We sell robots to integrators and spray shops, and we need a six-axis industrial arm. The first customers will hang a plasma spray gun on it in a closed booth; others will use the same arm for handling. Plan on 4,000 arms a year. The stand and the gun's mount are ordered singly, to suit each booth. I'd like the arm to cost us no more than €30,000 to make, without its controller.

It has to carry 165 kg at the tool flange and reach 2.3 m from its upright axis to the wrist centre, all the way round with no blind sector. With just the gun on, the three main axes should do 90 degrees a second and the wrist axes 120. It should come back to a point within 0.3 mm. Arm, stand and gun together must stay under 1,800 kg, because customers place it with a 2-tonne forklift. The stand may take 1.4 m square of floor and must hold the robot's foot at least 350 mm up, clear of settled dust. That dust is abrasive and must stay out of gears and motors. Nothing may drop when the power fails, and each main axis must be stopped at the end of its travel even if the control fails at full speed.

Fixed things: the tool flange is ISO 9409-1-125-6-M10. The controller stands outside and supplies 200 V three-phase. Customers want 5 bar air in 8 mm hose and 24 V signals at the elbow. The gun weighs 4.5 kg; its body is 100 mm wide, with two M8 threads 70 mm apart on each side. Its own hoses hang from the ceiling.

# The design

## What 165 kg at full stretch asks

The arm lengths are 312 mm from the upright axis (J1) to the shoulder (J2), 1,075 mm to the elbow (J3), then 225 up and 1,280 forward to the wrist centre, and 215 to the flange. With the lower arm at its limit of 71°, the wrist centre reaches 312 + 1,016 + 1,300 = 2,628 mm. The surplus over 2.3 m is useful: the arm still reaches 2.3 m when the wrist is 1.2 m above the shoulder.

At that stretch the payload puts 165 × 9.81 × 2.53 m = 4.1 kN·m on J2. With the arm's own weight I estimate 9.2 kN·m. J3 sees 2.5 kN·m from the payload and an estimated 3.8 in all.

## The layout, and what loses to it

| Choice | Taken | Rejected, and why |
|---|---|---|
| Carrying J2's load | Spring balancer | Counterweight: even at 2.3 m, J2 lacks about 3.5 kN·m. At 0.6 m behind the shoulder that is 595 kg, which breaks the 1,800 kg limit |
| J3 motor | At the elbow | Parallel link from the turret: saves 25 kg × 9.81 × 1.075 m = 264 N·m, under 3% of J2's load, and adds pivots in abrasive dust |
| Wrist motors | At the elbow, three nested shafts | Motors at the wrist: 45 kg moved 1.2 m forward adds 530 N·m to J3, and power leads must cross turning joints |
| J1 stop | Swinging finger | Fixed stop: its own width keeps travel below 360° |

## Springs that pull hardest when the arm leans

The balancer's rod is pinned 200 mm from the J2 axis. Two nested springs, together 103 N/mm, pull 13 kN with the arm upright and 29.4 kN at 71°. There the lever is the full 200 mm, so they return 5.9 kN·m. Upright, the lever is only 20 mm and they hardly act.

The price is stress: 8 × 17.6 kN × 215 / (π × 25³) × 1.17 is about 720 MPa in the outer spring. Both springs are preset and shot-peened, and constant full strokes will shorten their life. If the outer one breaks at full stretch, J2 is left with 9.2 − 11.8 × 0.2 = 6.8 kN·m. The 45 N·m brake on its motor holds 45 × 201 = 9.0 kN·m; J1 and J3 get the same one, to keep the three motors alike, though it may be dearer. A fatigue test must set when the springs are changed.

## Six axes from two motor sizes

The cost aim decides this: one 5.5 kW, 30 N·m motor serves J1 to J3 and one 2.7 kW, 12 N·m motor serves J4 to J6, so we buy 12,000 of each a year. J6 could use a smaller one. Two-stage cycloidal reducers carry the joints on their own main bearings; J5 has a ball bearing on its far side as well. With 20% lost in the gears:

| Axis | Ratio | Rated torque, N·m | Motor gives / needs, N·m | Motor rpm at axis speed |
|---|---|---|---|---|
| J1 | 173 | 3,100 | 30 / 22 | 3,180 at 110°/s |
| J2 | 201 | 4,500 | 30 / 28 | 3,685 at 110°/s |
| J3 | 201 | 4,300 | 30 / 27 | 3,685 at 110°/s |
| J4, J5 | 114 | 920 | 12 / 10 | 2,850 at 150°/s |
| J6 | 81 | 460 | 12 / 7 | 2,970 at 220°/s |

J1 has no gravity load. J4 and J5 carry 165 × 9.81 × 0.215 = 348 N·m from a payload centred on the flange face. J6 can hold it 284 mm off centre.

The lower arm hangs from J2 on eighteen M16 screws. At 130 kN each and friction of 0.15 they hold 39 kN·m, against a peak of 11.3. The forearm tube, 164 outside and 144 inside, sees 9 MPa from the payload.

J1's motor stands off centre and drives a 22 to 106 gear pair, which leaves the middle free for cables. Its 0.1 mm of backlash, at 132.5 mm radius and divided by 36, is 0.06 mm at full reach.

## Stopping 2° past the limit

J1 turns 185° each way. A pin on the turret pushes the finger over to one side or the other, then meets it at 187°. The pin is soft S355: it bends, takes an estimated 5 kJ, and is replaced. The payload alone brings 165 × 2.84² × 1.92² / 2 = 2.5 kJ; the arm and a motor that still drives probably take the sum past 5 kJ, so the pin must be recalculated and thickened before release.

J2 meets honeycomb blocks that crush at an even 160 kN, 250 mm from its axis. Of those 40 kN·m, a motor that still drives at its peak uses up 11.3 and the unbalanced weight 9.2 − 5.9 = 3.3. The other 25.4 stop 4 kJ in 0.157 rad, or 39 mm. With limits of 60° back and 76° forward there would be only 27 mm before the arm meets the balancer, and 30 before the inner spring shuts. So J2 turns 55° back and 71° forward, and the blocks stand 5° further in, which adds 250 × 0.087 = 22 mm.

J3 has urethane buffers, 245 mm from its axis. The hand, however bent, stays within 240 mm of the wrist centre. With the forearm 79° down from square to the lower arm, that arm's J2 lug would be only 217 mm from this centre. So the lower limit is 60°: even squeezed from 80 to 20 mm, which is 14°, the buffer stops the forearm at 60 + 2 + 14 = 76°, with the lug about 280 mm away. Whether urethane can absorb the crash in those 60 mm is still to be calculated; if not, the buffer must grow. The price is reach near the foot: the wrist centre comes no nearer to the J2 axis than 840 mm, where 79° would allow 485.

## How each family is made

| Pieces | Material | Process and what it asks |
|---|---|---|
| Base, turret, side plate, lower arm, balancer can and lid, elbow housing, hand cheek | Ductile iron | Sand cast, then milled; the lower arm's two reducer seats are ground in one holding to keep J2 and J3 parallel |
| Forearm, wrist and hand housings, gear cover | Aluminium A356 | Sand cast, milled; light where the lever is longest |
| Spur gears | 16MnCr5 | Hobbed, case-hardened, flanks ground |
| Drive shafts, cable tube, tool flange | C45 | Shafts from drawn tube and bar, splined and ground; the other two turned. Splines and seal track hardened |
| Balancer rod | 42CrMo4 | Ground, hard-chromed |
| Covers, hoods, cable clamps | DC01 | Laser-cut; most are bent |
| Pedestal | S235 | Cut, welded, top ground flat afterwards |
| Gun plate and cradle | Aluminium 5052-H32 | Laser-cut; no dies or moulds for single orders |

Castings serve the cost aim at 4,000 a year: hollow rooms, bosses and motor seats come in one piece, where a welded box needs many joints and more machining. Motors, reducers, mitre gears, bearings, seals and buffers are bought.

## Dust outside, cables inside

Eight lip seals close the grease rooms, and O-rings seal motor pilots and reducer spigots. Sheet covers shield the motors, and a foam strip closes the 3 mm between the elbow cover and its raw casting.

The harness rises through a 60 mm liner in J1, where fine-stranded leads take the twist. It loops round the shoulder, follows a groove in the lower arm and ends at the elbow. No cable passes the wrist. Two 8 mm hoses and two 12-core signal cables run from base to elbow.

## Standing it up

The pedestal is 440 mm high on a 1,100 × 1,250 plate with eight M20 anchors. A crash onto J2's stop puts 160 kN × 0.25 m = 40 kN·m into it. With the weight of arm and payload that is about 50 kN·m, or 27 MPa in the 500 × 10 column. Anchors, floor plate and welds still need their own sums, with each customer's concrete.

## Building and servicing

1. Base, cable tube, J1 reducer and gear, then turret and motor.
2. J2 reducer, lower arm, J2 motor. The balancer is closed in a press and pinned on with its rod held.
3. Elbow with its motors, shafts and forearm, then onto the arm.
4. The wrist is shimmed on a bench and slides onto three splined shafts. It comes off the same way.
5. Harness, clamps, covers, grease; then onto the pedestal. The gun comes last.

Reamed gauge seats on both sides of every joint restore its zero. The encoder cells are changed from outside, with the controller on but the motors' supply locked off.

## Against the brief

| Target | Verdict |
|---|---|
| 165 kg | To be tested: J2 must hold an estimated 4.5 kN·m at worst, which is its whole rating. Weigh the links and redo the sum; any excess needs more spring pull or a larger reducer |
| 2.3 m reach | Met: 2,628 mm, with J2 at its forward limit of 71° |
| No blind sector | Met: 370° of travel |
| 90 and 120°/s with the gun | Met in motor speed: 110 and at least 150. Torque at that speed is to be tested, since J2 works against the springs when the arm leans far forward with the forearm folded back. At 90°/s its motor gives 5,500 × 0.8 / 1.57 = 2.8 kN·m, to be compared with the springs' 5.9 less the arm's weight. J2 and J3 have their rated torque only to about half speed, so a full payload moves slower |
| 0.3 mm | To be tested; no joint has a second encoder, which saves cost. On J1, 0.3 mm is 0.4 arc minutes at full reach, so ask the maker for the reducers' lost motion |
| 1,800 kg | Met on estimate: budget 1,480 kg, pieces add up to about 1,590; weigh the first. Fork pockets aren't in the model yet, only threads for them; check the truck's capacity at this load centre |
| Floor space, foot height | Met: 1.10 × 1.25 m; 440 mm |
| Dust kept out | To be tested in a booth; the motors' dust rating is still to be specified |
| No drop on power failure | Every motor has a spring-applied brake; holding to be tested. J2 and J3 have 9.0 kN·m for 6.8 and 3.8; the wrist brakes, whose torque isn't set yet, need 920 / 114 = 8.1 N·m at rated load |
| Stops if control fails | All three to be tested in crashes, J1 with a thicker pin. J2 needs 39 mm: leaning back, the arm meets the balancer after an estimated 27 + 22 = 49, and leaning forward the inner spring, 252 mm long at the block and 210 when closed, shuts after 42 × 250 / 200 = 52. J3's buffer, if its energy sum holds, stops the forearm by 76°, before the wrist can touch the lower arm; a tool that stands out further still needs a controller limit of its own |
| Flange, supply, air, signals, gun | Met: six M10 on 125 mm, 80 mm pilot; 200 V motors; two 8 mm hoses and two 12-core cables to the elbow; cradle 100 mm wide inside, M8 screws 70 mm apart. Air and 24 V are plugged in at the base |
| €30,000 | Not costed; served by two motor sizes, sand castings, bent covers and single encoders. Get quotes before release |

No arm should be released to you until J1, J2 and J3 have been stopped from full speed in a crash test and the brakes have held.

design.py (build123d, millimetres) builds the pieces and their assembly, and ends with product, the parts list, where each made piece names the folder of its shop programs. Its other words: bodies: what moves as one, the first standing still; joins: how the copies of a body hold; joints: a tree, each at 0 in the pose drawn; stops: copies that meet at the end of a range; loops: pins that close a linkage; couples: gears, screws, belts and cables; followers: pushed along until they touch; springs: their two ends; order: each copy with the way it comes from, and how far; show: about six seconds of the product at work; stands: false if it is held, hung or bolted down; mounted: what a wall, door or bench holds; pushed: stays until it is moved on; carries: the load of its use; yearly: how many are made in a year; spec: the ratings, loads, sizes and flows of such a product; drives: what moves each axis; tools: tool points with their payload; harnesses: wires and cables with their ends, holds and runs, cut to length. Part 1 of 5:

FILE: design.py
"""Six-axis floor robot of the 165 kg class, on its pedestal, with a plasma spray gun.

Each link has a frame of its own: X forward, Y to the left along the level axes, Z up.
"""
import functools
import math
from dataclasses import dataclass
from typing import NamedTuple

from build123d import *


class Holes(NamedTuple):
    """Like holes that go down from a face. kind: through, blind, tapped, tapped through, reamed or jig reamed (to the drill's cone)."""
    at: Location
    points: list
    d: float
    depth: float
    kind: str = "through"
    sink: tuple = ()  # counterbore: diameter, depth
    fine: float = 0  # pitch, if not coarse

    @property
    def pitch(self):
        return self.fine or PITCH[self.d]


class Bore(NamedTuple):
    """A round seat with a lead-in. shoulder: inner diameter of its floor."""
    at: Location
    d: float
    depth: float
    shoulder: float = None
    lead: float = 1


class Bolts(NamedTuple):
    """Like screws. at: the joint face, Z toward the heads; grip: what they clamp; sunk: depth of the counterbore."""
    d: float
    length: float
    at: Location
    points: list
    grip: float
    sunk: float = 0
    standard: str = "ISO4762"
    washer: float = 0

    def clear(self, frame=Location()):
        deep = self.grip + self.sunk
        sink = (COUNTERBORE[self.d], self.sunk) if self.sunk else ()
        return Holes(frame.inverse() * self.at * Pos(0, 0, deep), self.points, CLEARANCE[self.d], deep, sink=sink)

    def tapped(self, frame=Location(), through=0):
        deep = through or math.ceil(self.length - self.grip - self.washer + 2 * PITCH[self.d])
        return Holes(frame.inverse() * self.at, self.points, self.d, deep, "tapped through" if through else "tapped")

    def on(self, frame):
        return self._replace(at=frame * self.at)


class Stop(NamedTuple):
    """The buffers of an axis: their radius, width and length, the thickness of the abutments, and the angle of the arm's lug."""
    r: float
    wide: float
    long: float
    abutment: float
    angle: float


@dataclass(eq=False)
class Motor:
    square: float
    corners: float
    flange: float
    stator: float
    brake: float
    cap: float
    pilot: float
    shaft: float
    shoulder: float
    reach: float
    socket: float
    rise: float  # of the sockets over the stator
    apart: float
    plugs: int  # 1 if they come out toward the shaft, -1 toward the rear
    bolts: Bolts


@dataclass(eq=False)
class Reducer:
    """The case's joint face lies on z = 0, and the output points up."""
    spigot: float
    back: float
    flange: float
    thick: float
    carrier: float
    ring: float
    nose: float
    out: float
    bore: float
    case_bolts: Bolts
    out_bolts: Bolts


@dataclass(eq=False)
class Connector:
    """A heavy-duty socket and its hood."""
    at: tuple
    cutout: tuple
    hood: tuple
    gland: float
    screws: Bolts


@dataclass(eq=False)
class Mitre:
    """The cone's apex is the origin. hub: (radius, z) from behind the teeth round to the front of the bore."""
    module: float
    teeth: int
    face: float
    bore: float
    hub: list
    key: float = 0
    spline: tuple = ()  # from, to


AHEAD, BACK, LEFT, RIGHT, UP, DOWN = (1, 0, 0), (-1, 0, 0), (0, 1, 0), (0, -1, 0), (0, 0, 1), (0, 0, -1)
FLIP, MIDDLE = Rot(180, 0, 0), [(0, 0)]


def facing(way, x=0, y=0, z=0):
    """A frame whose Z points that way; its X lies along X, or along Y if Z does."""
    return Plane((x, y, z), x_dir=LEFT if way[0] else AHEAD, z_dir=way).location


def polar(r, angle, x=0, y=0):
    return (x + r * math.cos(math.radians(angle)), y + r * math.sin(math.radians(angle)))


def circle_of(count, d, start=None):
    return [polar(d / 2, (180 / count if start is None else start) + 360 * k / count) for k in range(count)]


def grid(xs, ys):
    return [(x, y) for y in ys for x in xs]


def clusters(spokes, rows):
    """Screws in the three pockets of a hub, as seen from the outside of the arm."""
    return [polar(r, -(spoke + 60 + turn)) for spoke in spokes for r, turns in rows for turn in turns]


# ---- Standards
PITCH = {3: 0.5, 4: 0.7, 5: 0.8, 6: 1, 8: 1.25, 10: 1.5, 12: 1.75, 16: 2, 20: 2.5, 24: 3}
CLEARANCE = {3: 3.2, 4: 4.5, 5: 5.5, 6: 6.6, 8: 9, 10: 11, 12: 13.5, 16: 17.5, 20: 24}
COUNTERBORE = {6: 11, 8: 15, 10: 17.5, 12: 20, 16: 26, 20: 42}
CAP_HEAD = {3: (5.5, 2.5), 4: (7, 3), 5: (8.5, 4), 6: (10, 5), 8: (13, 6), 10: (16, 8), 12: (18, 10), 16: (24, 14)}  # ISO 4762: head, key
HEX_HEAD = {8: (13, 5.3), 12: (18, 7.5), 20: (30, 12.5)}  # ISO 4017: across flats, height
KEYS = {5: (5, 3, 2.3), 6: (6, 3.5, 2.8), 10: (8, 5, 3.3)}  # DIN 6885 by width: height, depth in the shaft, depth in the hub
BEARINGS = {"6004": (20, 42, 12, 69), "6011": (55, 90, 18, 390), "6905": (25, 42, 9, 42), "6807": (35, 47, 7, 30),
            "6811": (55, 72, 9, 83), "6816": (80, 100, 10, 150), "6820": (100, 125, 13, 310)}  # open: bore, outside, width, grams
SEALS = {"J1 shaft": (80, 100, 10), "J4 wheel": (75, 95, 10), "J5 wheel": (55, 68, 8), "Coupling": (35, 42, 4),
         "J4 input": (70, 90, 10), "Neck": (42, 62, 8), "Mitre": (22, 30, 4), "J5 pivot": (65, 90, 8)}  # radial lip seals: shaft, outside, width
WASHER_M20, WASHER_M8, WASHER_M6, CONE_WASHER = (21, 37, 3), (8.4, 38, 5), (6.4, 18, 1.6), (16.9, 24, 2.3)  # ISO 7089; hardened shaft end washer; ISO 7093; hardened conical washer, drawn flat
SHIM = 0.5  # the middle size of a set in steps of 0.02
SHIMS = {"Mitre": (16, 22), "Crown": (20, 28), "Cartridge": (25, 30), "Shaft": (30, 42), "Neck": (55, 60), "Sleeve": (63, 80)}
SLOTTED_NUTS, NUT_PITCH = {"KM5": (25, 38, 7, 32, 5, 2), "KM9": (45, 65, 10, 56, 6, 2.5)}, 1.5  # DIN 981: thread, outside, width, face, and width and depth of the slots
LOCK_NUT, PANEL_NUT, SET_SCREW = (6, 10, 5.2, 1.8), (14, 17, 2.5), (5, 6, 2.5)  # thread, flats, height, collar (ISO 7040); ISO 4026: thread, length, key
PISTON_NUT, SCREW_PLUG, SPRING_PIN = (24, 36, 21.5, 7.2), (10, 8, 5), (3.6, 6, 40)  # ISO 7040; DIN 906; ISO 8752
LEAD_IN, BREAK, DRILL_POINT, RUN_OUT = 1, 0.5, 0.3, 3  # run-out in pitches under a thread
FORGE_DRAFT = 5
SNUG, SLIP, SHAFT_SLIP, MILLED_SLIP = 0.01, 0.04, 0.08, 0.15  # off a ground shaft (h6), off a pilot, off a shaft or pin that lies in two seats, off a large milled spigot
GRIND_STOCK = 0.3  # a side, on the large pieces
PRESS, LARGE_PRESS, SEAL_PRESS = 0.02, 0.06, 0.3  # interference of a mitre gear's ground bore (P6), of bushes and the centre gear, of a lip seal
END_PLAY, SHAFT_FLOAT = 0.3, 0.5  # at the end of a row of bearings; at each end of a long shaft
BEARING_FIT, SPIGOT_FIT = 0.012, 0.9995  # a bearing ring's grip on its seat; a reducer's spigot as a share of its bore
CORD, CORD_GROOVE = 3, (2.3, 4.2, 2)  # O-rings, squeezed by 23%; groove depth, width and distance from the spigot

SHOULDER_X, SHOULDER_Z, LOWER_ARM, ELBOW_RISE, FOREARM, HAND_LENGTH = 312, 670, 1075, 225, 1280, 215
PAYLOAD = 165  # kg
POSE = {"J1": 68, "J2": 15, "J3": -22, "J4": 0, "J5": 53, "J6": 0}
LIMITS = {"J1": (-185, 185), "J2": (-55, 71), "J3": (-60, 180), "J4": (-360, 360), "J5": (-125, 125), "J6": (-360, 360)}

# ---- Pedestal
SITE = Rot(0, 0, -20)  # the pedestal's place on the floor
FLOOR_PLATE, TOP_PLATE, PEDESTAL_H = (1100, 1250, 20), (720, 760, 28), 440  # the top plate is ground flat after welding
COLUMN_D, COLUMN_WALL, TOP_VENT = 500, 10, 200
ANCHOR_GRIP = FLOOR_PLATE[2] + WASHER_M20[2]  # the anchors go on 150 into the concrete, and are drawn down to the floor
ANCHORS = Bolts(20, ANCHOR_GRIP, Location(), [p for p in grid((-505, 0, 505), (-580, 0, 580)) if any(p)], ANCHOR_GRIP, standard="anchor")
ANCHOR_NUT, ANCHOR_STUD = (30, 18), 38  # flats and height (ISO 4032); the stud's end over the washer

BASE = SITE * Pos(0, 0, PEDESTAL_H)
TURRET = BASE * Rot(0, 0, 90 + POSE["J1"])
ARM = TURRET * Pos(SHOULDER_X, 0, SHOULDER_Z) * Rot(0, POSE["J2"], 0)
ELBOW = ARM * Pos(0, 0, LOWER_ARM) * Rot(0, -POSE["J3"], 0)
WRIST = ELBOW * Pos(FOREARM, 0, ELBOW_RISE)
HAND = WRIST * Rot(0, POSE["J5"], 0)

# ---- Servo motors and cycloidal reducers
BIG_MOTOR = Motor(174, 230, 18, 175, 48, 36, 114.3, 32, 22, 79, 40, 28, 42, 1, Bolts(12, 35, FLIP, circle_of(4, 200), 18))
SMALL_MOTOR = Motor(130, 165, 12, 150, 45, 35, 110, 20, 22, 66, 20, 20, 30, -1, Bolts(8, 20, FLIP, circle_of(4, 145), 12))
PILOT_H, CAP_D, SOCKET_BOX, SOCKET_LONG = 9, 90, 22, 23
J2_SPOKES, J3_SPOKES = (70, 190, 310), (90, 210, 330)
J1_ANGLES = (22.5, 37.5, 52.5, 67.5, 82.5, 97.5, 112.5, 127.5, 190, 202, 214, 276, 288, 300)
CARRIER_CIRCLE = 280
J1_GEAR = Reducer(400, 52, 465, 30, 340, 410, 340, 68, 138,
                  Bolts(12, 130, FLIP, [polar(218, a) for a in J1_ANGLES], 104, 18), Bolts(16, 130, Pos(0, 0, 68) * FLIP, circle_of(12, CARRIER_CIRCLE, 0), 102, 18, washer=CONE_WASHER[2]))
J2_GEAR = Reducer(340, 75, 410, 26, 290, 360, 300, 66, 52,
                  Bolts(12, 35, Location(), circle_of(20, 384), 13, 13), Bolts(16, 60, Pos(0, 0, 66), clusters(J2_SPOKES, [(122, (-21, -7, 7, 21)), (88, (-10, 10))]), 33, 3))
J3_GEAR = Reducer(320, 55, 390, 30, 270, 316, 260, 86, 52,
                  Bolts(12, 35, Location(), circle_of(20, 360), 17, 13), Bolts(12, 55, Pos(0, 0, 86), clusters(J3_SPOKES, [(100, (-24, -8, 8, 24)), (72, (-11, 11))]), 36, 3))
J4_GEAR = Reducer(170, 25, 230, 42, 150, 166, 166, 50, 72,
                  Bolts(10, 50, Location(), circle_of(12, 202), 31, 11), Bolts(10, 80, Pos(0, 0, 50) * FLIP, circle_of(16, 120), 60, 15))
J5_GEAR = Reducer(160, 22, 208, 40, 140, 140, 140, 54, 40,
                  Bolts(8, 45, Location(), circle_of(16, 186), 29, 11), Bolts(10, 25, Pos(0, 0, 54), circle_of(12, 116), 11, 11))
J6_GEAR = Reducer(130, 18, 184, 30, 110, 116, 116, 40, 32,
                  Bolts(8, 35, Location(), circle_of(12, 156), 21, 9), Bolts(8, 20, Pos(0, 0, 40) * Rot(0, 0, 15), circle_of(12, 100), 8, 9))
HOLLOW_GEARS = (J1_GEAR, J4_GEAR)
FACE_LAND = {J1_GEAR: 304, J2_GEAR: 110, J3_GEAR: 110, J4_GEAR: 140}  # an O-ring lies round this diameter on the output's face
SUMPS, SUMP_DEEP = {J1_GEAR: (236, 20), J2_GEAR: (104, 16), J3_GEAR: (104, 16)}, 6  # grease passes the three cranks into a recess of that face: its diameter and the ways'
INPUT_RIM = (3, 6, 26)  # the inputs of J5 and J6 run in bearings of their own, which are drawn as a rim: height, from, to
DRAW_BOLT = Bolts(8, 100, Pos(0, 0, BIG_MOTOR.reach), MIDDLE, 87)  # it draws the input gear of J2 or J3 against the shoulder of the motor's shaft
RATIO = {"J1": 36, "J2": 201, "J3": 201, "J4": 57, "J5": 57, "J6": 81}
RATED = {"J1": 3100, "J2": 4500, "J3": 4300, "J4": 920, "J5": 920, "J6": 460}  # N m; each flange's screws or dowels hold the peak, 2.5 times this

# ---- Base
BASE_H, BASE_FOOT, BASE_WALL, BASE_DECK, BASE_EDGE, DRAFT = 185, 36, 15, 22, 8, 1.5
BASE_HALF = [(236, -408, 12), (236, -305, 20), (175, -305, 20), (175, -175, 30), (215, -112, 30), (283, -112, 25), (283, 112, 25), (215, 112, 30), (112, 215, 30), (112, 283, 25)]
FOOT_HALF = [(288, -340, 20), (288, 215, 30), (215, 288, 30)]
BASE_PAD_D, BASE_PAD_Z, BASE_SEAT_Z = 380, 195, 190
BASE_BOLTS = Bolts(20, 60, Location(), grid((-250, 250), (-255, -180, 175)) + grid((-175, 175), (250,)), 34, 2, "ISO4017")
BASE_DOWELS = [(212, -212), (-205, 217)]  # seen from below; they place the robot on its pedestal
CARRIER_SEAT, CARRIER_BOSS = Pos(0, 0, BASE_SEAT_Z), (40, 142)  # a ring under the deck keeps the carrier's threads blind: width and underside
DRAIN_ANGLE, DRAIN_R, DRAIN_Z, DRAIN_D, DRAIN_BOSS = 45, (111, 231), 162, 10, 28  # the way from the sump of J1 to the outside
DRAIN = Rot(0, 0, DRAIN_ANGLE) * facing(AHEAD, DRAIN_R[1], 0, DRAIN_Z)
CARRIER_DOWELS = circle_of(2, CARRIER_CIRCLE, DRAIN_ANGLE + 90)
PANEL_W, PANEL_T, PANEL_Y, PANEL_FRAME, WINDOW = 500, 4, -415, 24, (436, 140, 91)  # window: width, height, middle
PANEL_NOTCH = (68, 54, 26)  # between the two ears: half width above and below, depth
PANEL = facing(RIGHT, y=PANEL_Y)
PANEL_FACE = PANEL * Pos(0, 0, PANEL_T)
PANEL_SCREWS = Bolts(6, 16, PANEL, grid((-236, -80, 80, 236), (11, 174)), PANEL_T)
TRUNKS = {"Power": Connector((-187, 94), (35, 108), (43, 120, 72), 42, Bolts(4, 8, Location(), grid((-16, 16), (-65, 65)), 4)),  # size 24 B, gland M40
          "Signal": Connector((-126, 72), (35, 62), (43, 73, 64), 32, Bolts(4, 8, Location(), grid((-16, 16), (-41.5, 41.5)), 4))}  # size 10 B, gland M32
SOCKET_H, SOCKET_TAIL, GLAND_Z, GLAND_LONG, LATCH_Z = 26, 18, 40, 26, 12
LATCH = [(0, -20), (2.6, -20), (2.6, 17), (1.6, 17), (0.4, LATCH_Z + 1), (0.4, LATCH_Z), (1.1, LATCH_Z), (1.1, -15), (0, -15)]
USER_SOCKETS, USER_CUTOUT, USER_TAIL = [(136, 48), (192, 48)], 26, 30
USER_LEVER, USER_CONTACTS = [(16, 8), (26, 8, 3), (34, 30), (31, 31), (24, 12), (16, 12)], Holes(Pos(0, 0, 14), circle_of(9, 17) + circle_of(3, 6), 2, 6)
USER_SOCKET_SCREWS = Bolts(4, 8, Location(), [(-17, -17), (17, 17)], 4)
AIR_UNIONS, UNION_THREAD, UNION_TAIL, UNION_ELBOW = [(136, 140), (196, 140)], (14, 1), 24, (18, 22, 40)  # elbow: diameter, height of its axis, leg
BATTERY_AT, BATTERY_LID, BATTERY_BOX, CELL = (-4, 76), (110, 86, 5), (78, 74, 66), (33, 61.5)  # IEC R20
BATTERY_SCREWS = Bolts(4, 12, PANEL_FACE * Pos(*BATTERY_AT), grid((-47, 47), (0,)), 8)
BOARD_AT, BOARD, STANDOFF = (78, 92), (40, 60, 1.6), (4.2, 10)
BOARD_PLUGS = {"J1": (-1.25, 17), "J2": (-2.5, -17)}  # pin 1
BOARD_PLACE = PANEL * Pos(*BOARD_AT, PANEL_T - STANDOFF[1]) * FLIP
BOARD_SCREWS = Bolts(3, 6, BOARD_PLACE, grid((-15, 15), (-25, 25)), BOARD[2])
LOCK_WASHER, TERMINAL_T, EARTH_BOSS = (6.1, 11.8, 1.6), 1, 26  # each earth terminal lies on bare metal under a lock washer, and its thread stays dry
EARTH_SCREW = Bolts(6, 16, facing(DOWN, -115, -215, 110), MIDDLE, 0, washer=TERMINAL_T + LOCK_WASHER[2])
BOND_SCREW = EARTH_SCREW._replace(length=8, at=PANEL * Pos(-100, 142) * FLIP)
TUBE_D, TUBE_BORE, TUBE_LONG, TUBE_FLANGE, TUBE_PILOT = 80, 70, 202, (130, 8), 8
TUBE_SCREWS = Bolts(6, 20, Pos(0, 0, BASE_SEAT_Z), circle_of(4, 108), TUBE_FLANGE[1])
STOP_AT = Pos(0, -365, BASE_SEAT_Z)
OVERRUN = 2  # degrees from each limit to its stop
STOP_HUB, STOP_FINGER, STOP_T = 80, (155, 38, 103), 36  # finger: length, width, root of its head
PIVOT_D, PIVOT_HEAD, PIVOT_DEEP, PIVOT_THREAD = 40, (52, 8), 40, 28  # the pivot stands in a bore of the base, and its screw only holds it down
PIVOT_SCREW = Bolts(16, 110, STOP_AT * Pos(0, 0, -PIVOT_DEEP), MIDDLE, PIVOT_DEEP + STOP_T + 1 + PIVOT_HEAD[1])
STOP_SWING, STOP_LUG = 40, (40, 50, 75, 32)  # the dog lays the finger on a lug: thickness, length, place, height
STOP_BARB = polar(20, 270 - STOP_SWING - LIMITS["J1"][1] - OVERRUN, STOP_FINGER[1] / 2, STOP_FINGER[2])  # its flank then stands square to the dog's way
BRIDGE_T, BRIDGE_W = 5, 60
BRIDGE_LINE = [(-143, 2.5), (-108, 2.5), (-108, 88), (108, 88), (108, 2.5), (143, 2.5)]
BRIDGE = STOP_AT * facing(RIGHT, y=-6)
BRIDGE_SCREWS = Bolts(8, 16, STOP_AT, grid((-132, 132), (-22, 10)), BRIDGE_T)
BRIDGE_PAD, BRIDGE_FEET = (42, 66), [STOP_AT * Pos(x, -6) for x in (-126, 126)]

# ---- Turret
TABLE_Z, DECK_Z, GEAR_ROOM_Z, SEAL_Z, J1_SEAT_Z = 258, 380, 356, 371, 405
TABLE = [(0, TABLE_Z), (285, TABLE_Z), (285, 279, 8), (250, 283, 16), (245, DECK_Z, 10), (0, DECK_Z)]
J1_AT = Pos(0, 0, TABLE_Z) * FLIP
J1_MODULE, J1_TEETH, J1_MOTOR_ANGLE = 2.5, (22, 106), 245
J1_MOTOR = Rot(0, 0, J1_MOTOR_ANGLE) * Pos(J1_MODULE * sum(J1_TEETH) / 2, 0, J1_SEAT_Z) * Rot(0, 0, 90) * FLIP
J1_SEAL = SEALS["J1 shaft"]
J2_Y, J2_SEAT_Y = 40, -110
J2_AT, J2_HOOD = facing(LEFT, SHOULDER_X, J2_Y, SHOULDER_Z), facing(LEFT, SHOULDER_X, J2_SEAT_Y, SHOULDER_Z)
J2_MOTOR = J2_HOOD * Rot(0, 0, 90)
SHOULDER_DRUM = [(0, 0), (212, 0), (212, -88, 30), (150, -144, 20), (122, -144), (120, -150), (0, -150)]
MOTOR_BOSS = (34, 12)  # inside a grease room, so that the motor's screw holes stay blind
SHOULDER_ROOM = [(0, -70), (166, -70), (166, -100, 10), (138, -126, 10), (0, -126)]
TOE_Z = 264  # the post's toe and the leg of the dog's boss go down into the table's rim
POST, POST_Y, POST_WALL = [(135, TOE_Z), (270, TOE_Z), (270, 300, 40), (470, 545, 60), (400, 690), (135, 690)], (-84, 34), 18
POST_ROOM = [(153, 384, 15), (313, 384, 10), (362, 446, 8), (255, 446, 60), (153, 500, 8)]
POST_WINDOW = (215, 425, 44)
TROUGH, TROUGH_Y = [(-181, 327, 8), (166, 327, 8), (166, DECK_Z, 4), (-160, DECK_Z, 12), (-185, 428, 6), (-224, 428, 6)], (20, 330)
TRUNNION_X, TRUNNION_Z, BALANCER_Y, PIN_D = -255, 608, 180, 40
CHEEK_T, CHEEK_R = 30, 58
FAR_CHEEK = [(-232, 370), (-85, 370), (-204, 636), (-311, 592)]
SIDE_PLATE = [(-181, 327, 6), (168, 327, 6), (168, 508, 6), (92, 527, 200), (-234, 662), (-306, 580), (-203, 385, 30)]
SIDE_PADS = [(-166, 495, 104, 84), (-54, 482, 88, 30), (144, 436, 30, 104), (84, 406, 40, 32), (-16, 428, 20, 46), (-162, 402, 26, 60)]  # middle and size
SIDE_TAPS = grid((-198, -134), (-520, -470)) + grid((-82, -26), (-482,)) + grid((-16,), (-417, -439)) + grid((-162,), (-385, -419)) + [(84, -406)]  # for fork pockets
SIDE_ROW = grid((-46, -14, 18), (-374,))  # for a dress pack
SIDE_AT = facing(LEFT, y=TROUGH_Y[1])
SIDE_BOLTS = Bolts(16, 40, SIDE_AT, grid((-155, -95, -35, 25, 85, 140), (-353,)) + [(-192, -405)], 13, 17)
SIDE_DOWELS, DOWEL, PAD_H = grid((-125, 112), (-353,)), (12, 40, 25), 5
DOWEL_OVERSIZE = 0.012  # m6; blind holes shut each dowel of the links in at both ends
GUARD, GUARD_T = [(130, -388, 4), (224, -396, 6), (222, -496, 6), (130, -486, 4)], 2
GUARD_AT = SIDE_AT * Pos(0, 0, CHEEK_T + PAD_H)
GUARD_SCREWS = Bolts(6, 12, GUARD_AT, grid((144,), (-404, -468)), GUARD_T)
# J1 has no buffer: its dog is a pin of tough steel that bends at the mouth of its seat, takes 5 kJ in 30 degrees, and is changed after a crash
DOG_R, DOG_Z, DOG_D, DOG_SEAT, DOG_FREE, DOG_NOSE = 260, 300, 50, 66, 106, (36, 40)  # nose: across its flats, length
DOG_AT, DOG_BOSS, DOG_LEG = facing(DOWN, DOG_R, 0, DOG_Z), (100, 110, 25), 75  # the boss stands on the post's toe and on a leg, which reaches so far to the left
DOG_ARCH, ARCH_EDGE = [(64, TABLE_Z - 12), (40, DOG_Z, 20)], 4  # the dog bends in an arch between the two: y and z
DOG_SCREW = Bolts(12, 45, facing(AHEAD, DOG_R + DOG_D / 2, 0, DOG_Z + DOG_SEAT / 2), MIDDLE, (DOG_BOSS[0] - DOG_D) / 2)
TABLE_SCREW = Bolts(8, 16, Pos(*polar(270, 220), 287), MIDDLE, 0)  # it closes the thread for the transport lock
CLAMP_WING = (130, 156, -176, -60, 700)  # x, x, y, y, top
HOOD_T, J1_HOOD_SPAN, J2_HOOD_SPAN = 2, (-92, 100), (-300, -2)
J1_HOOD_LINE = [(-132, 1), (-102, 1), (-102, 338), (95, 338), (95, 310)]
J1_HOOD = J1_MOTOR * FLIP * facing(RIGHT)
J1_HOOD_SCREWS = Bolts(6, 12, J1_MOTOR * FLIP, grid((-120,), (48, 78)), HOOD_T)
J2_HOOD_LINE = [(-128, 10), (-128, -85), (-60, -157), (60, -157), (128, -85), (128, 10)]
J2_HOOD_SCREWS = Bolts(6, 12, facing(UP, SHOULDER_X, J2_SEAT_Y, SHOULDER_Z + 156), grid((-35, 35), (-10,)), HOOD_T)

# ---- End stops of J2 and J3: two degrees past each limit, a lug of the lower arm presses a buffer against a cast abutment
# The buffers of J2 crush at an even force, which stops the arm before the balancer closes or is struck; they are changed after a crash
STOPS, BUFFER_T, LUG_W = {"J2": Stop(250, 70, 100, 50, 329), "J3": Stop(245, 60, 80, 36, 270)}, 60, 50
BUFFER_SCREWS = {axis: Bolts(10, 40, Location(), MIDDLE, 22, stop.long - 22) for axis, stop in STOPS.items()}


def buffer_places(axis, at):
    """Z stands on the abutment and points to the lug; Y lies along the axis."""
    stop = STOPS[axis]
    return [at * Rot(0, 0, limit + side * OVERRUN - stop.angle) * Plane((stop.r, side * (LUG_W / 2 + stop.long), 0), x_dir=(side, 0, 0), z_dir=(0, -side, 0)).location
            for side, limit in zip((-1, 1), LIMITS[axis])]


FIXTURE_FOOT = [(424, 860), (470, 790), (510, 890, 20), (510, 970, 4), (446, 970, 4)]  # the turret stands on it while its J1 seat is milled
J2_BUFFERS = buffer_places("J2", J2_AT * Pos(0, 0, 24))

# ---- Lower arm
HUB2_R, HUB3_R, ARM_EDGE, ARM_WALL, ARM_FACE = 190, 155, 14, 10, 415
ARM_FRONT, ARM_REAR = [(160, 220), (142, 400), (146, 620), (154, 860)], [(-103, 870), (-88, 700), (-82, 480), (-78, 320), (-90, 205)]
ARM_LEAVES = (10, 0, 200, 140)  # where the flanks leave the hubs: front below, front above, rear above, rear below
ARM_INSIDE = [(100, -210), (100, 175, 60), (186, 285, 300), (212, 420, 400), (272, 620, 600), (272, 840, 200), (250, 915, 100), (250, 1250)]
ARM_OUTSIDE = [(328, 1250), (347, 1075, 1500), (404, 770, 1000), (ARM_FACE, 630, 800), (ARM_FACE, 285, 110), (282, 70, 300), (232, -210)]
ARM_ROOM_Z, ARM_CORE_HOLES, ARM_CORE_D = (100, 1010), (380, 730), 70
HUB2_POCKET, HUB3_POCKET = (168, 36, 22, 142), (132, 40, 20, 295)  # radius, boss radius, spoke width, floor
HUB2_DISH = [(0, 190), (20, 190, 6), (23, 205, 4), (50, 205), (169, 240), (169, 420), (0, 420)]  # the spokes lie sunk, round a cupped boss
HUB3_DISH, HUB_BLENDS = [(0, 312), (24, 312, 6), (27, 336, 4), (54, 336), (133, 322), (133, 420), (0, 420)], (4, 6)
POCKET_WINDOW = (48, 248, 56)  # angle, y, diameter
J3_Y, J3_SEAT_Y, RECESS = 170, 70, 6
ARM_J2, ARM_J3 = facing(LEFT, y=J2_Y), facing(LEFT, 0, J3_Y, LOWER_ARM)
CRANK_R, CRANK_ANGLE, CRANK_BOSS, CRANK_Y, CLEVIS = 200, 190, 48, (104, 268), (50, 156)  # clevis: width, radius of its floor
CRANK_X, CRANK_Z = polar(CRANK_R, CRANK_ANGLE)
GROOVE_X, GROOVE_W, GROOVE_Y, CLAMP_Z, CLAMP_BAY = 40, 64, 356, (232, 826), (104, 48)
CABLE_PLATE, CABLE_PLATE_AT = (156, 256, 2), facing(LEFT, 32, ARM_FACE + 2, 455)
CABLE_PLATE_SCREWS = Bolts(6, 12, CABLE_PLATE_AT, grid((-66, 66), (-108, 108)), CABLE_PLATE[2])
ARM_BOSSES = [(-72, 596, 420), (-68, 349, 420), (134, 596, 420), (132, 349, 420), (-50, 845, 402)]  # x, z, height; for dress packs
J2_LUG, J2_LUG_ROOT = [(170, 104), (218, 104), (218, 42), (280, 42), (280, 140, 20), (170, 211)], 110  # radius and y; it widens to this at the hub
J3_LUG, J3_LUG_WEB = (54, 176, 280), (20, 180, 236)  # depth, y of tip and root; the web's thickness, span and y
FLANK_BOSS = (128, 50, 254, 254, 285)  # on the rear flank, under the elbow: length, width, angle, y, y

# ---- Balancer
CAN = [(0, -218), (72, -218, 4), (76, -210), (142, -206, 42), (142, 200), (0, 200)]
CAN_ROOM = [(0, -193), (126, -193, 18), (126, 270), (0, 270)]
CAN_MOUTH, CAN_FLANGE, CAN_FLAT, CAN_CORNER, CAN_BOSS = 270, (150, 222), 145, 90, (104, 147)
CAN_LUGS = [(-118, 88, -70, 34, 50), (112, 0, -203, 30, 20)]  # x, y, z, diameter, length
LID_T, LID_SPIGOT, ROD_D, ROD_THREAD, ROD_LONG, PISTON, EYE = 20, (256, 5), 40, 24, 420, (240, 62), (38, 40, 76, 52)  # eye: radius, width, neck length, neck width
LID_SCREWS = Bolts(12, 45, Pos(0, 0, CAN_MOUTH), grid((-85, 85), (-125, 125)) + grid((-125, 125), (-85, 85)), LID_T)
SPRINGS = {"outer": (240, 25, 6.5, 570), "inner": (182, 20, 8.5, 530)}  # outside, wire, active coils, free length; of opposite hands, ground, and packed in grease: 13 to 29 kN
SPRING_STEP, ROD_RELIEF = 8, (19.6, 6)  # each spring stands on a step of the piston and of the lid, and the next step centres it
SPRING_PILOTS = [(outside - 2 * wire - 3) / 2 for outside, wire, *_ in SPRINGS.values()]
PISTON_SEATS = {"outer": -40, "inner": -40 + SPRING_STEP}
LID_SEATS = {"outer": CAN_MOUTH - LID_SPIGOT[1], "inner": CAN_MOUTH - LID_SPIGOT[1] - SPRING_STEP}
PISTON_WEB, NUT_WELL, ROD_FLATS = 14, 58, (34, 30, 20)  # flats: across, place, length
BUSH_D, BUSH_FLANGE, TRUNNION_BUSH, ROD_STUDS = 44, (53, 2), 14, (46, 32)  # studs: for the piston and the eye
ROD_GUIDE = [(0, 125), (33, 125, 3), (48, 215, 30), (50, CAN_MOUTH - LID_T), (0, CAN_MOUTH - LID_T)]  # a boss of the lid holds two bushes, with grease between them
LID_FACE, ROD_WIPER, GUIDE_GREASE = Pos(0, 0, CAN_MOUTH + LID_T), (ROD_D, 50, 7), (36, 232)  # the grease way: its radius, and the place of its cross hole
GUIDE_BUSHES = [Pos(0, 0, CAN_MOUTH + LID_T - ROD_WIPER[2] - EYE[1] / 2), Pos(0, 0, ROD_GUIDE[0][1] + LEAD_IN + EYE[1] / 2)]
TRUNNION_PIN, CRANK_PIN = (92, 10, 51), (76, 10, 158)  # head diameter, head height, shank
TRUNNION_GREASE, CRANK_GREASE = 43, CRANK_Y[1] - BALANCER_Y  # from the head to the bush
PIN_SCREWS = Bolts(6, 16, Location(), circle_of(2, 60, 0), 4, 6)
CRANK = Vector(*polar(CRANK_R, CRANK_ANGLE - POSE["J2"], SHOULDER_X - TRUNNION_X, SHOULDER_Z - TRUNNION_Z))
BALANCER = TURRET * Pos(TRUNNION_X, BALANCER_Y, TRUNNION_Z) * Rot(0, 90 - math.degrees(math.atan2(CRANK.Y, CRANK.X)), 0) * Rot(0, 0, 180)
PISTON_Z = CRANK.length - EYE[2] - ROD_LONG
SPRING_FITTED = {which: LID_SEATS[which] - PISTON_Z - PISTON_SEATS[which] for which in SPRINGS}
TRUNNIONS = [facing(LEFT, TRUNNION_X, TROUGH_Y[1] + CHEEK_T + 2, TRUNNION_Z), facing(RIGHT, TRUNNION_X, -2, TRUNNION_Z)]
CRANK_AT, CRANK_END = facing(LEFT, CRANK_X, CRANK_Y[1], CRANK_Z), facing(RIGHT, CRANK_X, CRANK_Y[0], CRANK_Z)

# ---- Elbow housing and forearm
J3_AT, J3_MOTOR = facing(LEFT, y=J3_Y), facing(LEFT, y=J3_SEAT_Y)
ELBOW_DRUM = [(0, 0), (200, 0), (200, -36, 8), (168, -44, 10), (166, -80, 20), (122, -96), (120, -100), (0, -100)]
ELBOW_ROOM = [(0, -50), (146, -50), (146, -66, 6), (110, -78, 6), (0, -78)]
COVER_T, COVER_Y, WALL_X, SIDE_WALL = 1.5, (-215, 165), (237, 249), 14
COVER_LINE = [(249, 368), (130, 405), (-64, 405), (-222, 95), (-222, -70), (-85, -207), (249, -207)]
COVER_SLANT = ((-215, -74), (30, -209))  # y, z: the far lower corner is cut off
COVER_PLAY, COVER_HOLE, COVER_STRIP = 3, 9, (10, 4)  # the raw rim stands back from the cover, and a sponge strip closes the gap
COVER_PAD, COVER_PAD_Y = (24, 28), 131  # the cover lies on four milled pads, each with a ramp: square and depth
STAY, STAY_LONG, STAY_Z = 20, 350, 55
GEARBOX_X, GEAR_ROOM_X, GEARBOX_R, PINION_BOX = (206, 330), (226, 286), 138, (-206, 86, 364, 300)  # pinion box: y, z, z, front
TIE_T, TIE_Z, TIE_WEB, TIE_WINDOW = 18, (-26, 112), (226, 96, 306), (70, 24, 44)  # web: x, y and top; the core's window: y, z and diameter
TIE_RIB, TOP_RIB = [(110, 156), (110, 92), (150, 76), (206, 0), (242, 0), (242, 156)], [(-60, 156), (-60, 140), (190, 72), (242, 72), (242, 156)]
TIE_WALL = [(130, 112), (130, 84), (150, 76), (228, 0), (242, 0), (242, 10), (140, 112)]
ELBOW_MODULE, ELBOW_TEETH, PINION_ANGLE = 2.5, (40, 80), 26.5
ELBOW_CENTRES = ELBOW_MODULE * sum(ELBOW_TEETH) / 2
DRIVE = facing(AHEAD, z=ELBOW_RISE)  # Z along the forearm
J6_MOTOR = DRIVE * Pos(0, 0, GEARBOX_X[0]) * Rot(0, 0, 90)
J5_MOTOR = DRIVE * Pos(*polar(ELBOW_CENTRES, 180 - PINION_ANGLE), GEARBOX_X[0]) * Rot(0, 0, 90)
J4_MOTOR = DRIVE * Pos(*polar(ELBOW_CENTRES, 180 + PINION_ANGLE), GEARBOX_X[0])
J4_X, FOREARM_SPIGOT = 1030, (210, 10)
J4_AT = DRIVE * Pos(0, 0, J4_X)
FOREARM_SKIN = [(0, 330), (138, 330), (138, 355, 4), (103, 355, 8), (83, 520, 300), (82, 915, 20), (94, 930, 8), (94, 955, 20), (118, 985, 12), (118, J4_X), (0, J4_X)]
BULKHEAD = (972, 986)  # it closes the grease room of J4
FOREARM_ROOM = [(0, 318), (42, 318), (42, 349), (90, 350, 10), (72, 520, 300), (72, 915, 40), (80, 945, 40), (80, BULKHEAD[0], 8), (39, BULKHEAD[0]), (39, BULKHEAD[1]),
                (80, BULKHEAD[1], 4), (80, 1003), (0, 1003)]
FOREARM_BOSSES = (610, 790)
FOREARM_BOLTS = Bolts(12, 45, DRIVE * Pos(0, 0, GEARBOX_X[1]), circle_of(12, 246), 25)
J3_BUFFERS = buffer_places("J3", J3_AT * Pos(0, 0, 32))
DRESS_TAPS = Holes(facing(LEFT, y=COVER_Y[1]), [(-104, -208), (-134, -186), (-164, -164)], 8, SIDE_WALL, "tapped through")  # for a dress pack
ENTRY_R, ENTRY_ANGLE, ENTRY_D = 238, 42, 60
BRACKET_T, BRACKET_W = 5, (56, 96)
BRACKET_LINE = [(72, 2.5), (36, 2.5), (36, 232)]
BRACKET = Pos(0, COVER_Y[1], 0) * Rot(0, -ENTRY_ANGLE, 0) * Pos(ENTRY_R, 0, 0)
BRACKET_SCREWS = Bolts(8, 16, BRACKET * facing(LEFT), grid((61,), (-13, 13)), BRACKET_T)
USER_WALL, ELBOW_SOCKETS, ELBOW_UNIONS = facing(AHEAD, WALL_X[1]), [(-150, 30), (-90, 30)], [(-150, -35), (-90, -35)]

# ---- Wrist and hand
NECK = [(-200, 85, 85), (-182, 85, 85), (-150, 68, 48), (-30, 62, 48)]  # x, half width, half height
J5_Y = -70
BARREL = [(0, J5_Y), (J5_GEAR.flange / 2, J5_Y), (J5_GEAR.flange / 2, -42, 5), (70, -28, 8), (70, 72, 10), (0, 72)]
BARREL_ROOM = [(0, -60), (60, -60), (60, 47, 8), (18, 47), (18, 56), (0, 56)]
JOURNAL = [(63, 72, 74), (55, 74, 102)]  # diameter, y, y
SEAL_SLEEVE = [((JOURNAL[1][0] - PRESS) / 2, 74, -BREAK), (SEALS["J5 pivot"][0] / 2, 74, -BREAK), (SEALS["J5 pivot"][0] / 2, 84, -LEAD_IN), ((JOURNAL[1][0] - PRESS) / 2, 84, -BREAK)]
NECK_BORE, NECK_SEAT_X, NECK_THROAT = 80, (-92, -64), 66
J5_AT, J6_AT = facing(RIGHT, y=J5_Y), facing(AHEAD, 158)
ACROSS = facing(LEFT)  # Z along the J5 axis
HAND_MODULE, HAND_TEETH = 2, 55
COUNTER_X = HAND_MODULE * HAND_TEETH
GEAR_CASE, GEAR_CASE_Y, GEAR_POCKET, GEAR_COVER_T = (250, 140, 36), (75, 133), (120, 106), 20
HAND_BRIDGE = [(0, -46), (55, -46, 6), (92, -25, 6), (92, 0), (0, 0)]
HAND_BLOCK, TUNNEL, MITRE_ROOM = (112, 156, 64), (74, -22), (59, -13, 47)
SHAFT_SEAT_Y = 52
GEAR_COVER_SCREWS = Bolts(6, 25, ACROSS * Pos(COUNTER_X / 2, 0, GEAR_CASE_Y[1]), grid((-104, 104), (-51, 51)) + grid((0,), (-56, 56)), 13, 7)
COVER_DOWELS, COVER_DOWEL = [(-18, 58), (18, -58)], (8, 20, 10)
NOSE_PILOT = 3  # how far the cheek and the tool flange reach over their reducers
CHEEK_AT, CHEEK_PLATE = J5_AT * Pos(0, 0, J5_GEAR.out - NOSE_PILOT), (78, 25)  # radius, thickness
CHEEK_SCREWS, CHEEK_DOWELS = Bolts(10, 35, CHEEK_AT, grid((123, 145), (-33, -11, 11, 33)), 14, 11), grid((134,), (-50, 50))
FLANGE_D, FLANGE_PILOT, FLANGE_CIRCLE, TOOL_DOWEL = 160, (80, 8), 125, (10, 20, 8)  # ISO 9409-1-125-6-M10
FLANGE_T = HAND_LENGTH - J6_AT.position.X - J6_GEAR.out
TOOL = facing(AHEAD, HAND_LENGTH) * Rot(0, 0, 225)
GUN_PLATE_T, GUN_X, CRADLE_T, CRADLE_W, GUN_PLATE_BORE = 12, 185, 5, 96, 72
CENTRING_RING = [(30, -6, -BREAK), ((FLANGE_PILOT[0] - SLIP) / 2, -6, -LEAD_IN), ((FLANGE_PILOT[0] - SLIP) / 2, 0), ((GUN_PLATE_BORE + LARGE_PRESS) / 2, 0),
                 ((GUN_PLATE_BORE + LARGE_PRESS) / 2, GUN_PLATE_T - 1, -LEAD_IN), (30, GUN_PLATE_T - 1, -BREAK)]
CRADLE_LINE = [(1, 2.5), (52.5, 2.5), (52.5, 205)]  # two halves
GUN_AT = Pos(GUN_X, 0, GUN_PLATE_T)
CRADLE = GUN_AT * facing(RIGHT)
TOOL_SCREWS = Bolts(10, 25, Location(), circle_of(6, FLANGE_CIRCLE), GUN_PLATE_T)
CRADLE_SCREWS = Bolts(8, 16, GUN_AT, grid((-24, 24), (-32, 32)), CRADLE_T)
GUN_SCREWS = [Bolts(8, 16, GUN_AT * facing(way, 50 * way[0], 0, 135), grid((0,), (-35, 35)), CRADLE_T) for way in (AHEAD, BACK)]

# ---- Turned drive parts as (radius, z) or (radius, z, -chamfer)
CENTRE_HUB, J1_INPUT, J4_INPUT = 110, (215, 280, 320), (968, 1008, 1043, 1060)  # the input gears: end, (start of the spline,) shoulder, end
CENTRE_GEAR = [(42, 280, -1), ((CENTRE_HUB + LARGE_PRESS) / 2, 280, -1), ((CENTRE_HUB + LARGE_PRESS) / 2, 327), (135, 327), (135, 349), (54, 349), (54, GEAR_ROOM_Z), (50, GEAR_ROOM_Z), (50, 369, -1), (42, 369, -1)]
J1_PINION = [(16, 22, -0.5), (23, 22, -1), (23, 55), (30, 55), (30, 79.5), (16, 79.5, -0.5)]
ELBOW_PINION = [(10, 0, -0.5), (52.5, 0), (52.5, 20), (20, 20), (20, 44.5, -1), (10, 44.5, -0.5)]
COUPLING = [(10, 228, -0.5), (19.5, 228, -0.5), (19.5, 231), (17.5, 231), (17.5, 246, -0.4), (16.5, 246), (16.5, 305, -1), (10, 305, -0.5)]
COUPLING_TAP = Holes(facing(LEFT, 0, 16.5, 290), MIDDLE, SET_SCREW[0], 8, "tapped through")
J5_WHEEL = [(23.5, 229, -0.5), (102.5, 229), (102.5, 247), (30.5, 247), (30.5, 253), (27.5, 253), (27.5, 274), (27, 276), (27, 345, -1),
            (17.5, 345, -1.5), (17.5, 309), (14, 309), (14, 306), (19, 306), (19, 243.3), (21, 243.3), (21, 238, -0.5), (23.5, 238)]
J4_WHEEL = [(36, 253, -0.5), (102.5, 253), (102.5, 271), (43, 271), (43, 322), (40, 322), (40, 333, -0.5), (37.5, 333), (37.5, 385, -2),
            (25, 385, -1.5), (25, 350), (21, 350), (21, 347), (31, 347), (31, 271.3), (34, 271.3), (34, 262, -0.5), (36, 262)]
# The wrist slides onto the three shafts as one unit: a funnel takes each shaft, then their splines enter one after the other.
# The splines are hardened and packed with MoS2 paste. They are those of ISO 4156, but with the flanks of the shop's 25 degree hob
SHAFTS = {"J4": (50, 6, 350 + SHAFT_FLOAT, J4_INPUT[2] - SHAFT_FLOAT), "J5": (35, 6, 309 + SHAFT_FLOAT, 1196 - SHAFT_FLOAT), "J6": (20, 0, 275, 1255)}  # diameter, wall, from, to
NEEDLE, NEEDLE_DEEP, J6_STEP, J6_RELIEF = (18, 24, 16), 130, 1042, 0.2  # a sealed needle bearing in the J5 tube keeps the J6 shaft from whirling; from its step on, that shaft is the raceway
NEEDLE_SEAT = Bore(Pos(0, 0, SHAFTS["J5"][3]), NEEDLE[1], NEEDLE_DEEP)
SPLINE_D = {"J4": SHAFTS["J4"][0], "J5": SHAFTS["J5"][0], "J6": NEEDLE[0]}
SPLINE_MODULE, SPLINE_ANGLE, SPLINE_LONG, SHAFT_NOSE, FUNNEL = 1, 25, 38, 2, 0.4  # a funnel's play
SPLINE_NECK = (2.4, 12, 4)  # where the hob runs out: depth, length of the floor, radius
BACKLASH, SPLINE_PLAY = 0.02, 0.06  # in modules, off each tooth; the flanks of all gears are ground after hardening
KEY_LONG, KEY_IN, CENTRE_KEY = 20, 14, (25, 296)  # a key's middle stands KEY_IN from its shaft's end
WRIST_SHAFT = [(0, 19), (8, 19, -0.5), (8, 46), (10, 46, -0.5), (10, 64), (12.5, 64, -0.5), (12.5, 108, -0.5), (10, 108), (10, 145, -0.5), (0, 145)]
WRIST_KEYS = (32, 121)
WRIST_SPUR = [(10 + SLIP / 2, 108, -0.5), (57, 108), (57, 128), (17, 128), (17, 131), (13.5, 133), (10 + SLIP / 2, 133)]
# A shim behind each mitre gear sets its cone distance. Each driving gear runs in two bearings with a spacer between their outer rings, which a slotted nut preloads;
# the neck sleeve clamps the outer rings of J5, set screws lock the spacer of J6, and each wrist shaft is shimmed at both ends to 0.03 of preload
NECK_SLEEVE = [(28, -195.5), (39.9, -195.5, -1), (39.9, -94.3, -0.3), (35.8, -94.3), (35.8, NECK_SEAT_X[0]), (33.5, NECK_SEAT_X[0]), (33.5, -106), (31, -106, -0.5), (31, -115.3), (28, -115.3)]
SPACERS = {"Neck": (66, 72, 73, 83), "Mitre": (36, 42, 42, 55)}  # bore, outside, from, to
THRUST_WASHER, CARTRIDGE = (45, 60, 2), (33, 64)  # the two ends of the J6 driving gear's bearings
J5_MITRE = Mitre(3, 26, 14, SPLINE_D["J5"], [(29, 43), (29, 63.5), (27.5, 63.5), (27.5, 91.5, -0.5), (22.5, 91.5), (22.5, 105, -1), (21, 105), (21, 122, -1), (17.5 + FUNNEL / 2, 122, -1.5),
                                             (17.5 + FUNNEL / 2, 110), (15.7, 108), (15.7, 84), (13, 84), (13, 78.3), (15, 78.3), (15, 73, -0.5), (19.5, 73), (19.5, CARTRIDGE[1]),
                                             (21, CARTRIDGE[1])], spline=(84, 110))
J5_CROWN = Mitre(3, 26, 14, 20, [(19, 43), (19, 67), (10, 67)], key=6)
J6_DRIVER = Mitre(2.5, 20, 10, SPLINE_D["J6"], [(15, 28), (15, CARTRIDGE[0] - SHIM), (12.5, CARTRIDGE[0] - SHIM), (12.5, 72, -0.5), (11, 72), (11, 80, -0.5), (9 + FUNNEL / 2, 80, -1),
                                                (9 + FUNNEL / 2, 43), (7.2, 41), (7.2, 24), (0, 24)], spline=(24, 43))
CARTRIDGE_TAPS = [Holes(Rot(0, 0, turn) * facing(AHEAD, J5_MITRE.hub[0][0], 0, sum(CARTRIDGE) / 2), MIDDLE, SET_SCREW[0], 9, "tapped through") for turn in (90, 180)]
J6_MITRE = Mitre(2.5, 20, 10, 16, [(16.5, 28), (16.5, 44), (13.4, 45), (13.4, 46), (8, 46)], key=5)

# ---- Cable clamps: Z stands on the seat, the bundle runs along Y
CLAMP, CLAMP_T = (92, 30), 2  # length and width
SADDLE, BUNDLE = {"large": 43, "small": 37}, {"large": 31, "small": 25.5}  # a slit rubber liner fills each saddle; its bore is 2 under the loose bundle
LINER_COLLAR, LINER_SLIT = 4, 1.5  # collars keep the liner in its saddle, which presses the slit shut
CLAMP_SCREWS = Bolts(6, 12, Location(), grid((-37, 37), (0,)), CLAMP_T)
BASE_CLAMP = facing(DOWN, 0, -185, 80)
POST_CLAMP = facing(BACK, CLAMP_WING[0], -127, 680)
TROUGH_CLAMP = Pos(118, 262, DECK_Z + 22) * Rot(0, 0, -62)
ARM_CLAMPS = [facing(LEFT, GROOVE_X, GROOVE_Y, z) for z in CLAMP_Z]
ELBOW_CLAMP = BRACKET * facing(BACK, BRACKET_LINE[1][0] - BRACKET_T / 2, 215) * Rot(0, 0, 90)

# ---- Grease: each chamber has an inlet nipple M10 x 1 and an outlet bolt M12 or flush plugs M10 x 1, all with sealant on their threads.
# J1, J2 and J3 are filled on the motor's side and drained beyond the reducer. Place and wall
J4_PORTS = [facing(way, 120 * way[0], 0, 996) for way in (AHEAD, BACK)]
NIPPLES = {"turret": [(facing(UP, -110, 90, DECK_Z), 24), (J2_HOOD * Pos(104, 0) * FLIP, 24)],
           "elbow": [(J3_MOTOR * Pos(-99, 0) * FLIP, 22), (facing(AHEAD, PINION_BOX[3], -165, 300), 14)],
           "cover": [(Pos(COUNTER_X / 2, 16, GEAR_COVER_T), GEAR_COVER_T)], "forearm": [(J4_PORTS[0], 40)],
           "lid": [(LID_FACE * Pos(0, -GUIDE_GREASE[0]), CAN_MOUTH + LID_T - GUIDE_GREASE[1])]}
OUTLETS = {"base": [(DRAIN, DRAIN_R[1] - DRAIN_R[0] - 2)], "elbow": [(facing(AHEAD, PINION_BOX[3], -165, 150), 14)]}

PLUGS = {"forearm": [(J4_PORTS[1], 40)], "wrist": [(facing(DOWN, 0, -12, -71), 11)], "hand": [(Rot(30, 0, 0) * facing(DOWN, 130, 0, -92), 62)],
         "lid": [(facing(RIGHT, 0, -ROD_GUIDE[-2][0], GUIDE_GREASE[1]), 29)],
         "arm": [(facing(LEFT, 0, dish[0][1], z), dish[0][1] - y - gear.out) for dish, y, z, gear in ((HUB2_DISH, J2_Y, 0, J2_GEAR), (HUB3_DISH, J3_Y, LOWER_ARM, J3_GEAR))]}
PORT_THREAD, OUTLET_THREAD, PORT_DEEP, PORT_BOSS = (10, 1), (12, 0), 15, 22

# ---- Mastering: a reamed seat on both sides of each axis takes the pins of the zero gauge
GAUGE_SEAT = (6, 8)
GAUGE_SEATS = {"base": [Pos(257, 83, BASE_H)], "turret": [Pos(83, -257, 281), J2_AT * Rot(0, 0, 5) * facing(AHEAD, SHOULDER_DRUM[1][0], 0, -60)],
               "arm": [ACROSS * Rot(0, 0, 5) * facing(AHEAD, HUB2_R, 0, 125), Pos(0, 275, LOWER_ARM + HUB3_R)], "elbow": [facing(LEFT, 0, COVER_Y[1], ELBOW_RISE)],
               "forearm": [facing(LEFT, 0, FOREARM_SKIN[-2][0], 1015)], "wrist": [Pos(-191, 0, NECK[0][2]), Pos(0, 52, BARREL[-2][0])],
               "hand": [Pos(0, 92, GEAR_CASE[1] / 2), Pos(146, 0, HAND_BRIDGE[-2][0])], "flange": [Rot(0, 0, 225) * facing(AHEAD, FLANGE_D / 2, 0, -10)]}


# ---- Features that many pieces share
def outline(points):
    """A face from corners (x, y), (x, y, radius) or (x, y, -chamfer)."""
    corners, edges = [], []
    for before, here, after in zip(points[-1:] + points[:-1], points, points[1:] + points[:1]):
        p, size = Vector(*here[:2]), here[2] if len(here) > 2 else 0
        a, b = (Vector(*before[:2]) - p).normalized(), (Vector(*after[:2]) - p).normalized()
        half = math.radians(a.get_angle(b)) / 2
        back = size / math.tan(half) if size > 0 else -size
        crown = p + (a + b).normalized() * (size / math.sin(half) - size) if size > 0 else None
        corners.append((p + a * back, crown, p + b * back))
    for (start, crown, end), (onward, _, _) in zip(corners, corners[1:] + corners[:1]):
        if start != end:
            edges.append(Edge.make_line(start, end) if crown is None else Edge.make_three_point_arc(start, crown, end))
        if end != onward:
            edges.append(Edge.make_line(end, onward))
    face = Face(Wire(edges))
    return face if face.normal_at().Z > 0 else -face


def oblong(w, h, r=0, x=0, y=0):
    return [(x - w / 2, y - h / 2, r), (x + w / 2, y - h / 2, r), (x + w / 2, y + h / 2, r), (x - w / 2, y + h / 2, r)]


def both_sides(half):
    return half + [(-x, *rest) for x, *rest in reversed(half)]


def beside(line, distance):
    """The line that runs at this distance to the left of an open line of corners."""
    points = [Vector(*p[:2]) for p in line]
    normals = [Vector(0, 0, 1).cross((b - a).normalized()) for a, b in zip(points, points[1:])]
    moved = [p + (a + b) * (distance / (1 + a.dot(b))) for p, a, b in zip(points, normals[:1] + normals, normals + normals[-1:])]
    return [(p.X, p.Y, *old[2:]) for p, old in zip(moved, line)]


def slab(shape, z0, z1, at=Location(), edge=0):
    """An outline extruded from z0 to z1, with its two rims rounded by edge."""
    face = outline(shape) if isinstance(shape, list) else shape
    solid = Solid.extrude(face.moved(Pos(0, 0, min(z0, z1))), (0, 0, abs(z1 - z0)))
    if edge:
        levels = solid.edges().group_by(Axis.Z)
        solid = solid.fillet(edge, levels[0] + levels[-1])
    return solid.moved(at)


def side_slab(shape, y0, y1, edge=0):
    """An outline in X and Z, extruded from y0 to y1."""
    return slab(shape, -y0, -y1, facing(RIGHT), edge)


def turned(profile, at=Location()):
    return Solid.revolve(outline(profile).moved(facing(RIGHT)), 360, Axis.Z).moved(at)


def disc(d, z0, z1, at=Location()):
    return Solid.make_cylinder(d / 2, abs(z1 - z0), Plane.XY.offset(min(z0, z1))).moved(at)


def ring(bore, d, z0, z1, edge=0):
    return turned([(bore / 2, z0, -edge), (d / 2, z0, -edge), (d / 2, z1, -edge), (bore / 2, z1, -edge)])


def tapered(shape, z0, z1, at=Location()):
    """An outline whose walls lean in by the pattern's draft from z0 to z1."""
    face = (outline(shape) if isinstance(shape, list) else shape).moved(Pos(0, 0, z0))
    return Solid.extrude_taper(face if z1 > z0 else -face, (0, 0, z1 - z0), DRAFT).moved(at)


def forging(points, parting, half):
    """An outline with the dies' draft to both sides of the parting."""
    with BuildPart() as blank:
        extrude(outline(points).moved(Pos(0, 0, parting)), amount=half, both=True, taper=FORGE_DRAFT)
    return blank.part


def folded(line, thick, z0, z1):
    """Sheet along a middle line, bent at an inner radius of 1.5 thicknesses."""
    turns = [0] + [(b[0] - a[0]) * (c[1] - b[1]) - (b[1] - a[1]) * (c[0] - b[0]) for a, b, c in zip(line, line[1:], line[2:])] + [0]
    left, right = ([(*p, thick * (2 - side * math.copysign(0.5, turn)) if turn else 0) for p, turn in zip(beside(line, side * thick / 2), turns)] for side in (1, -1))
    return slab(left + right[::-1], z0, z1)
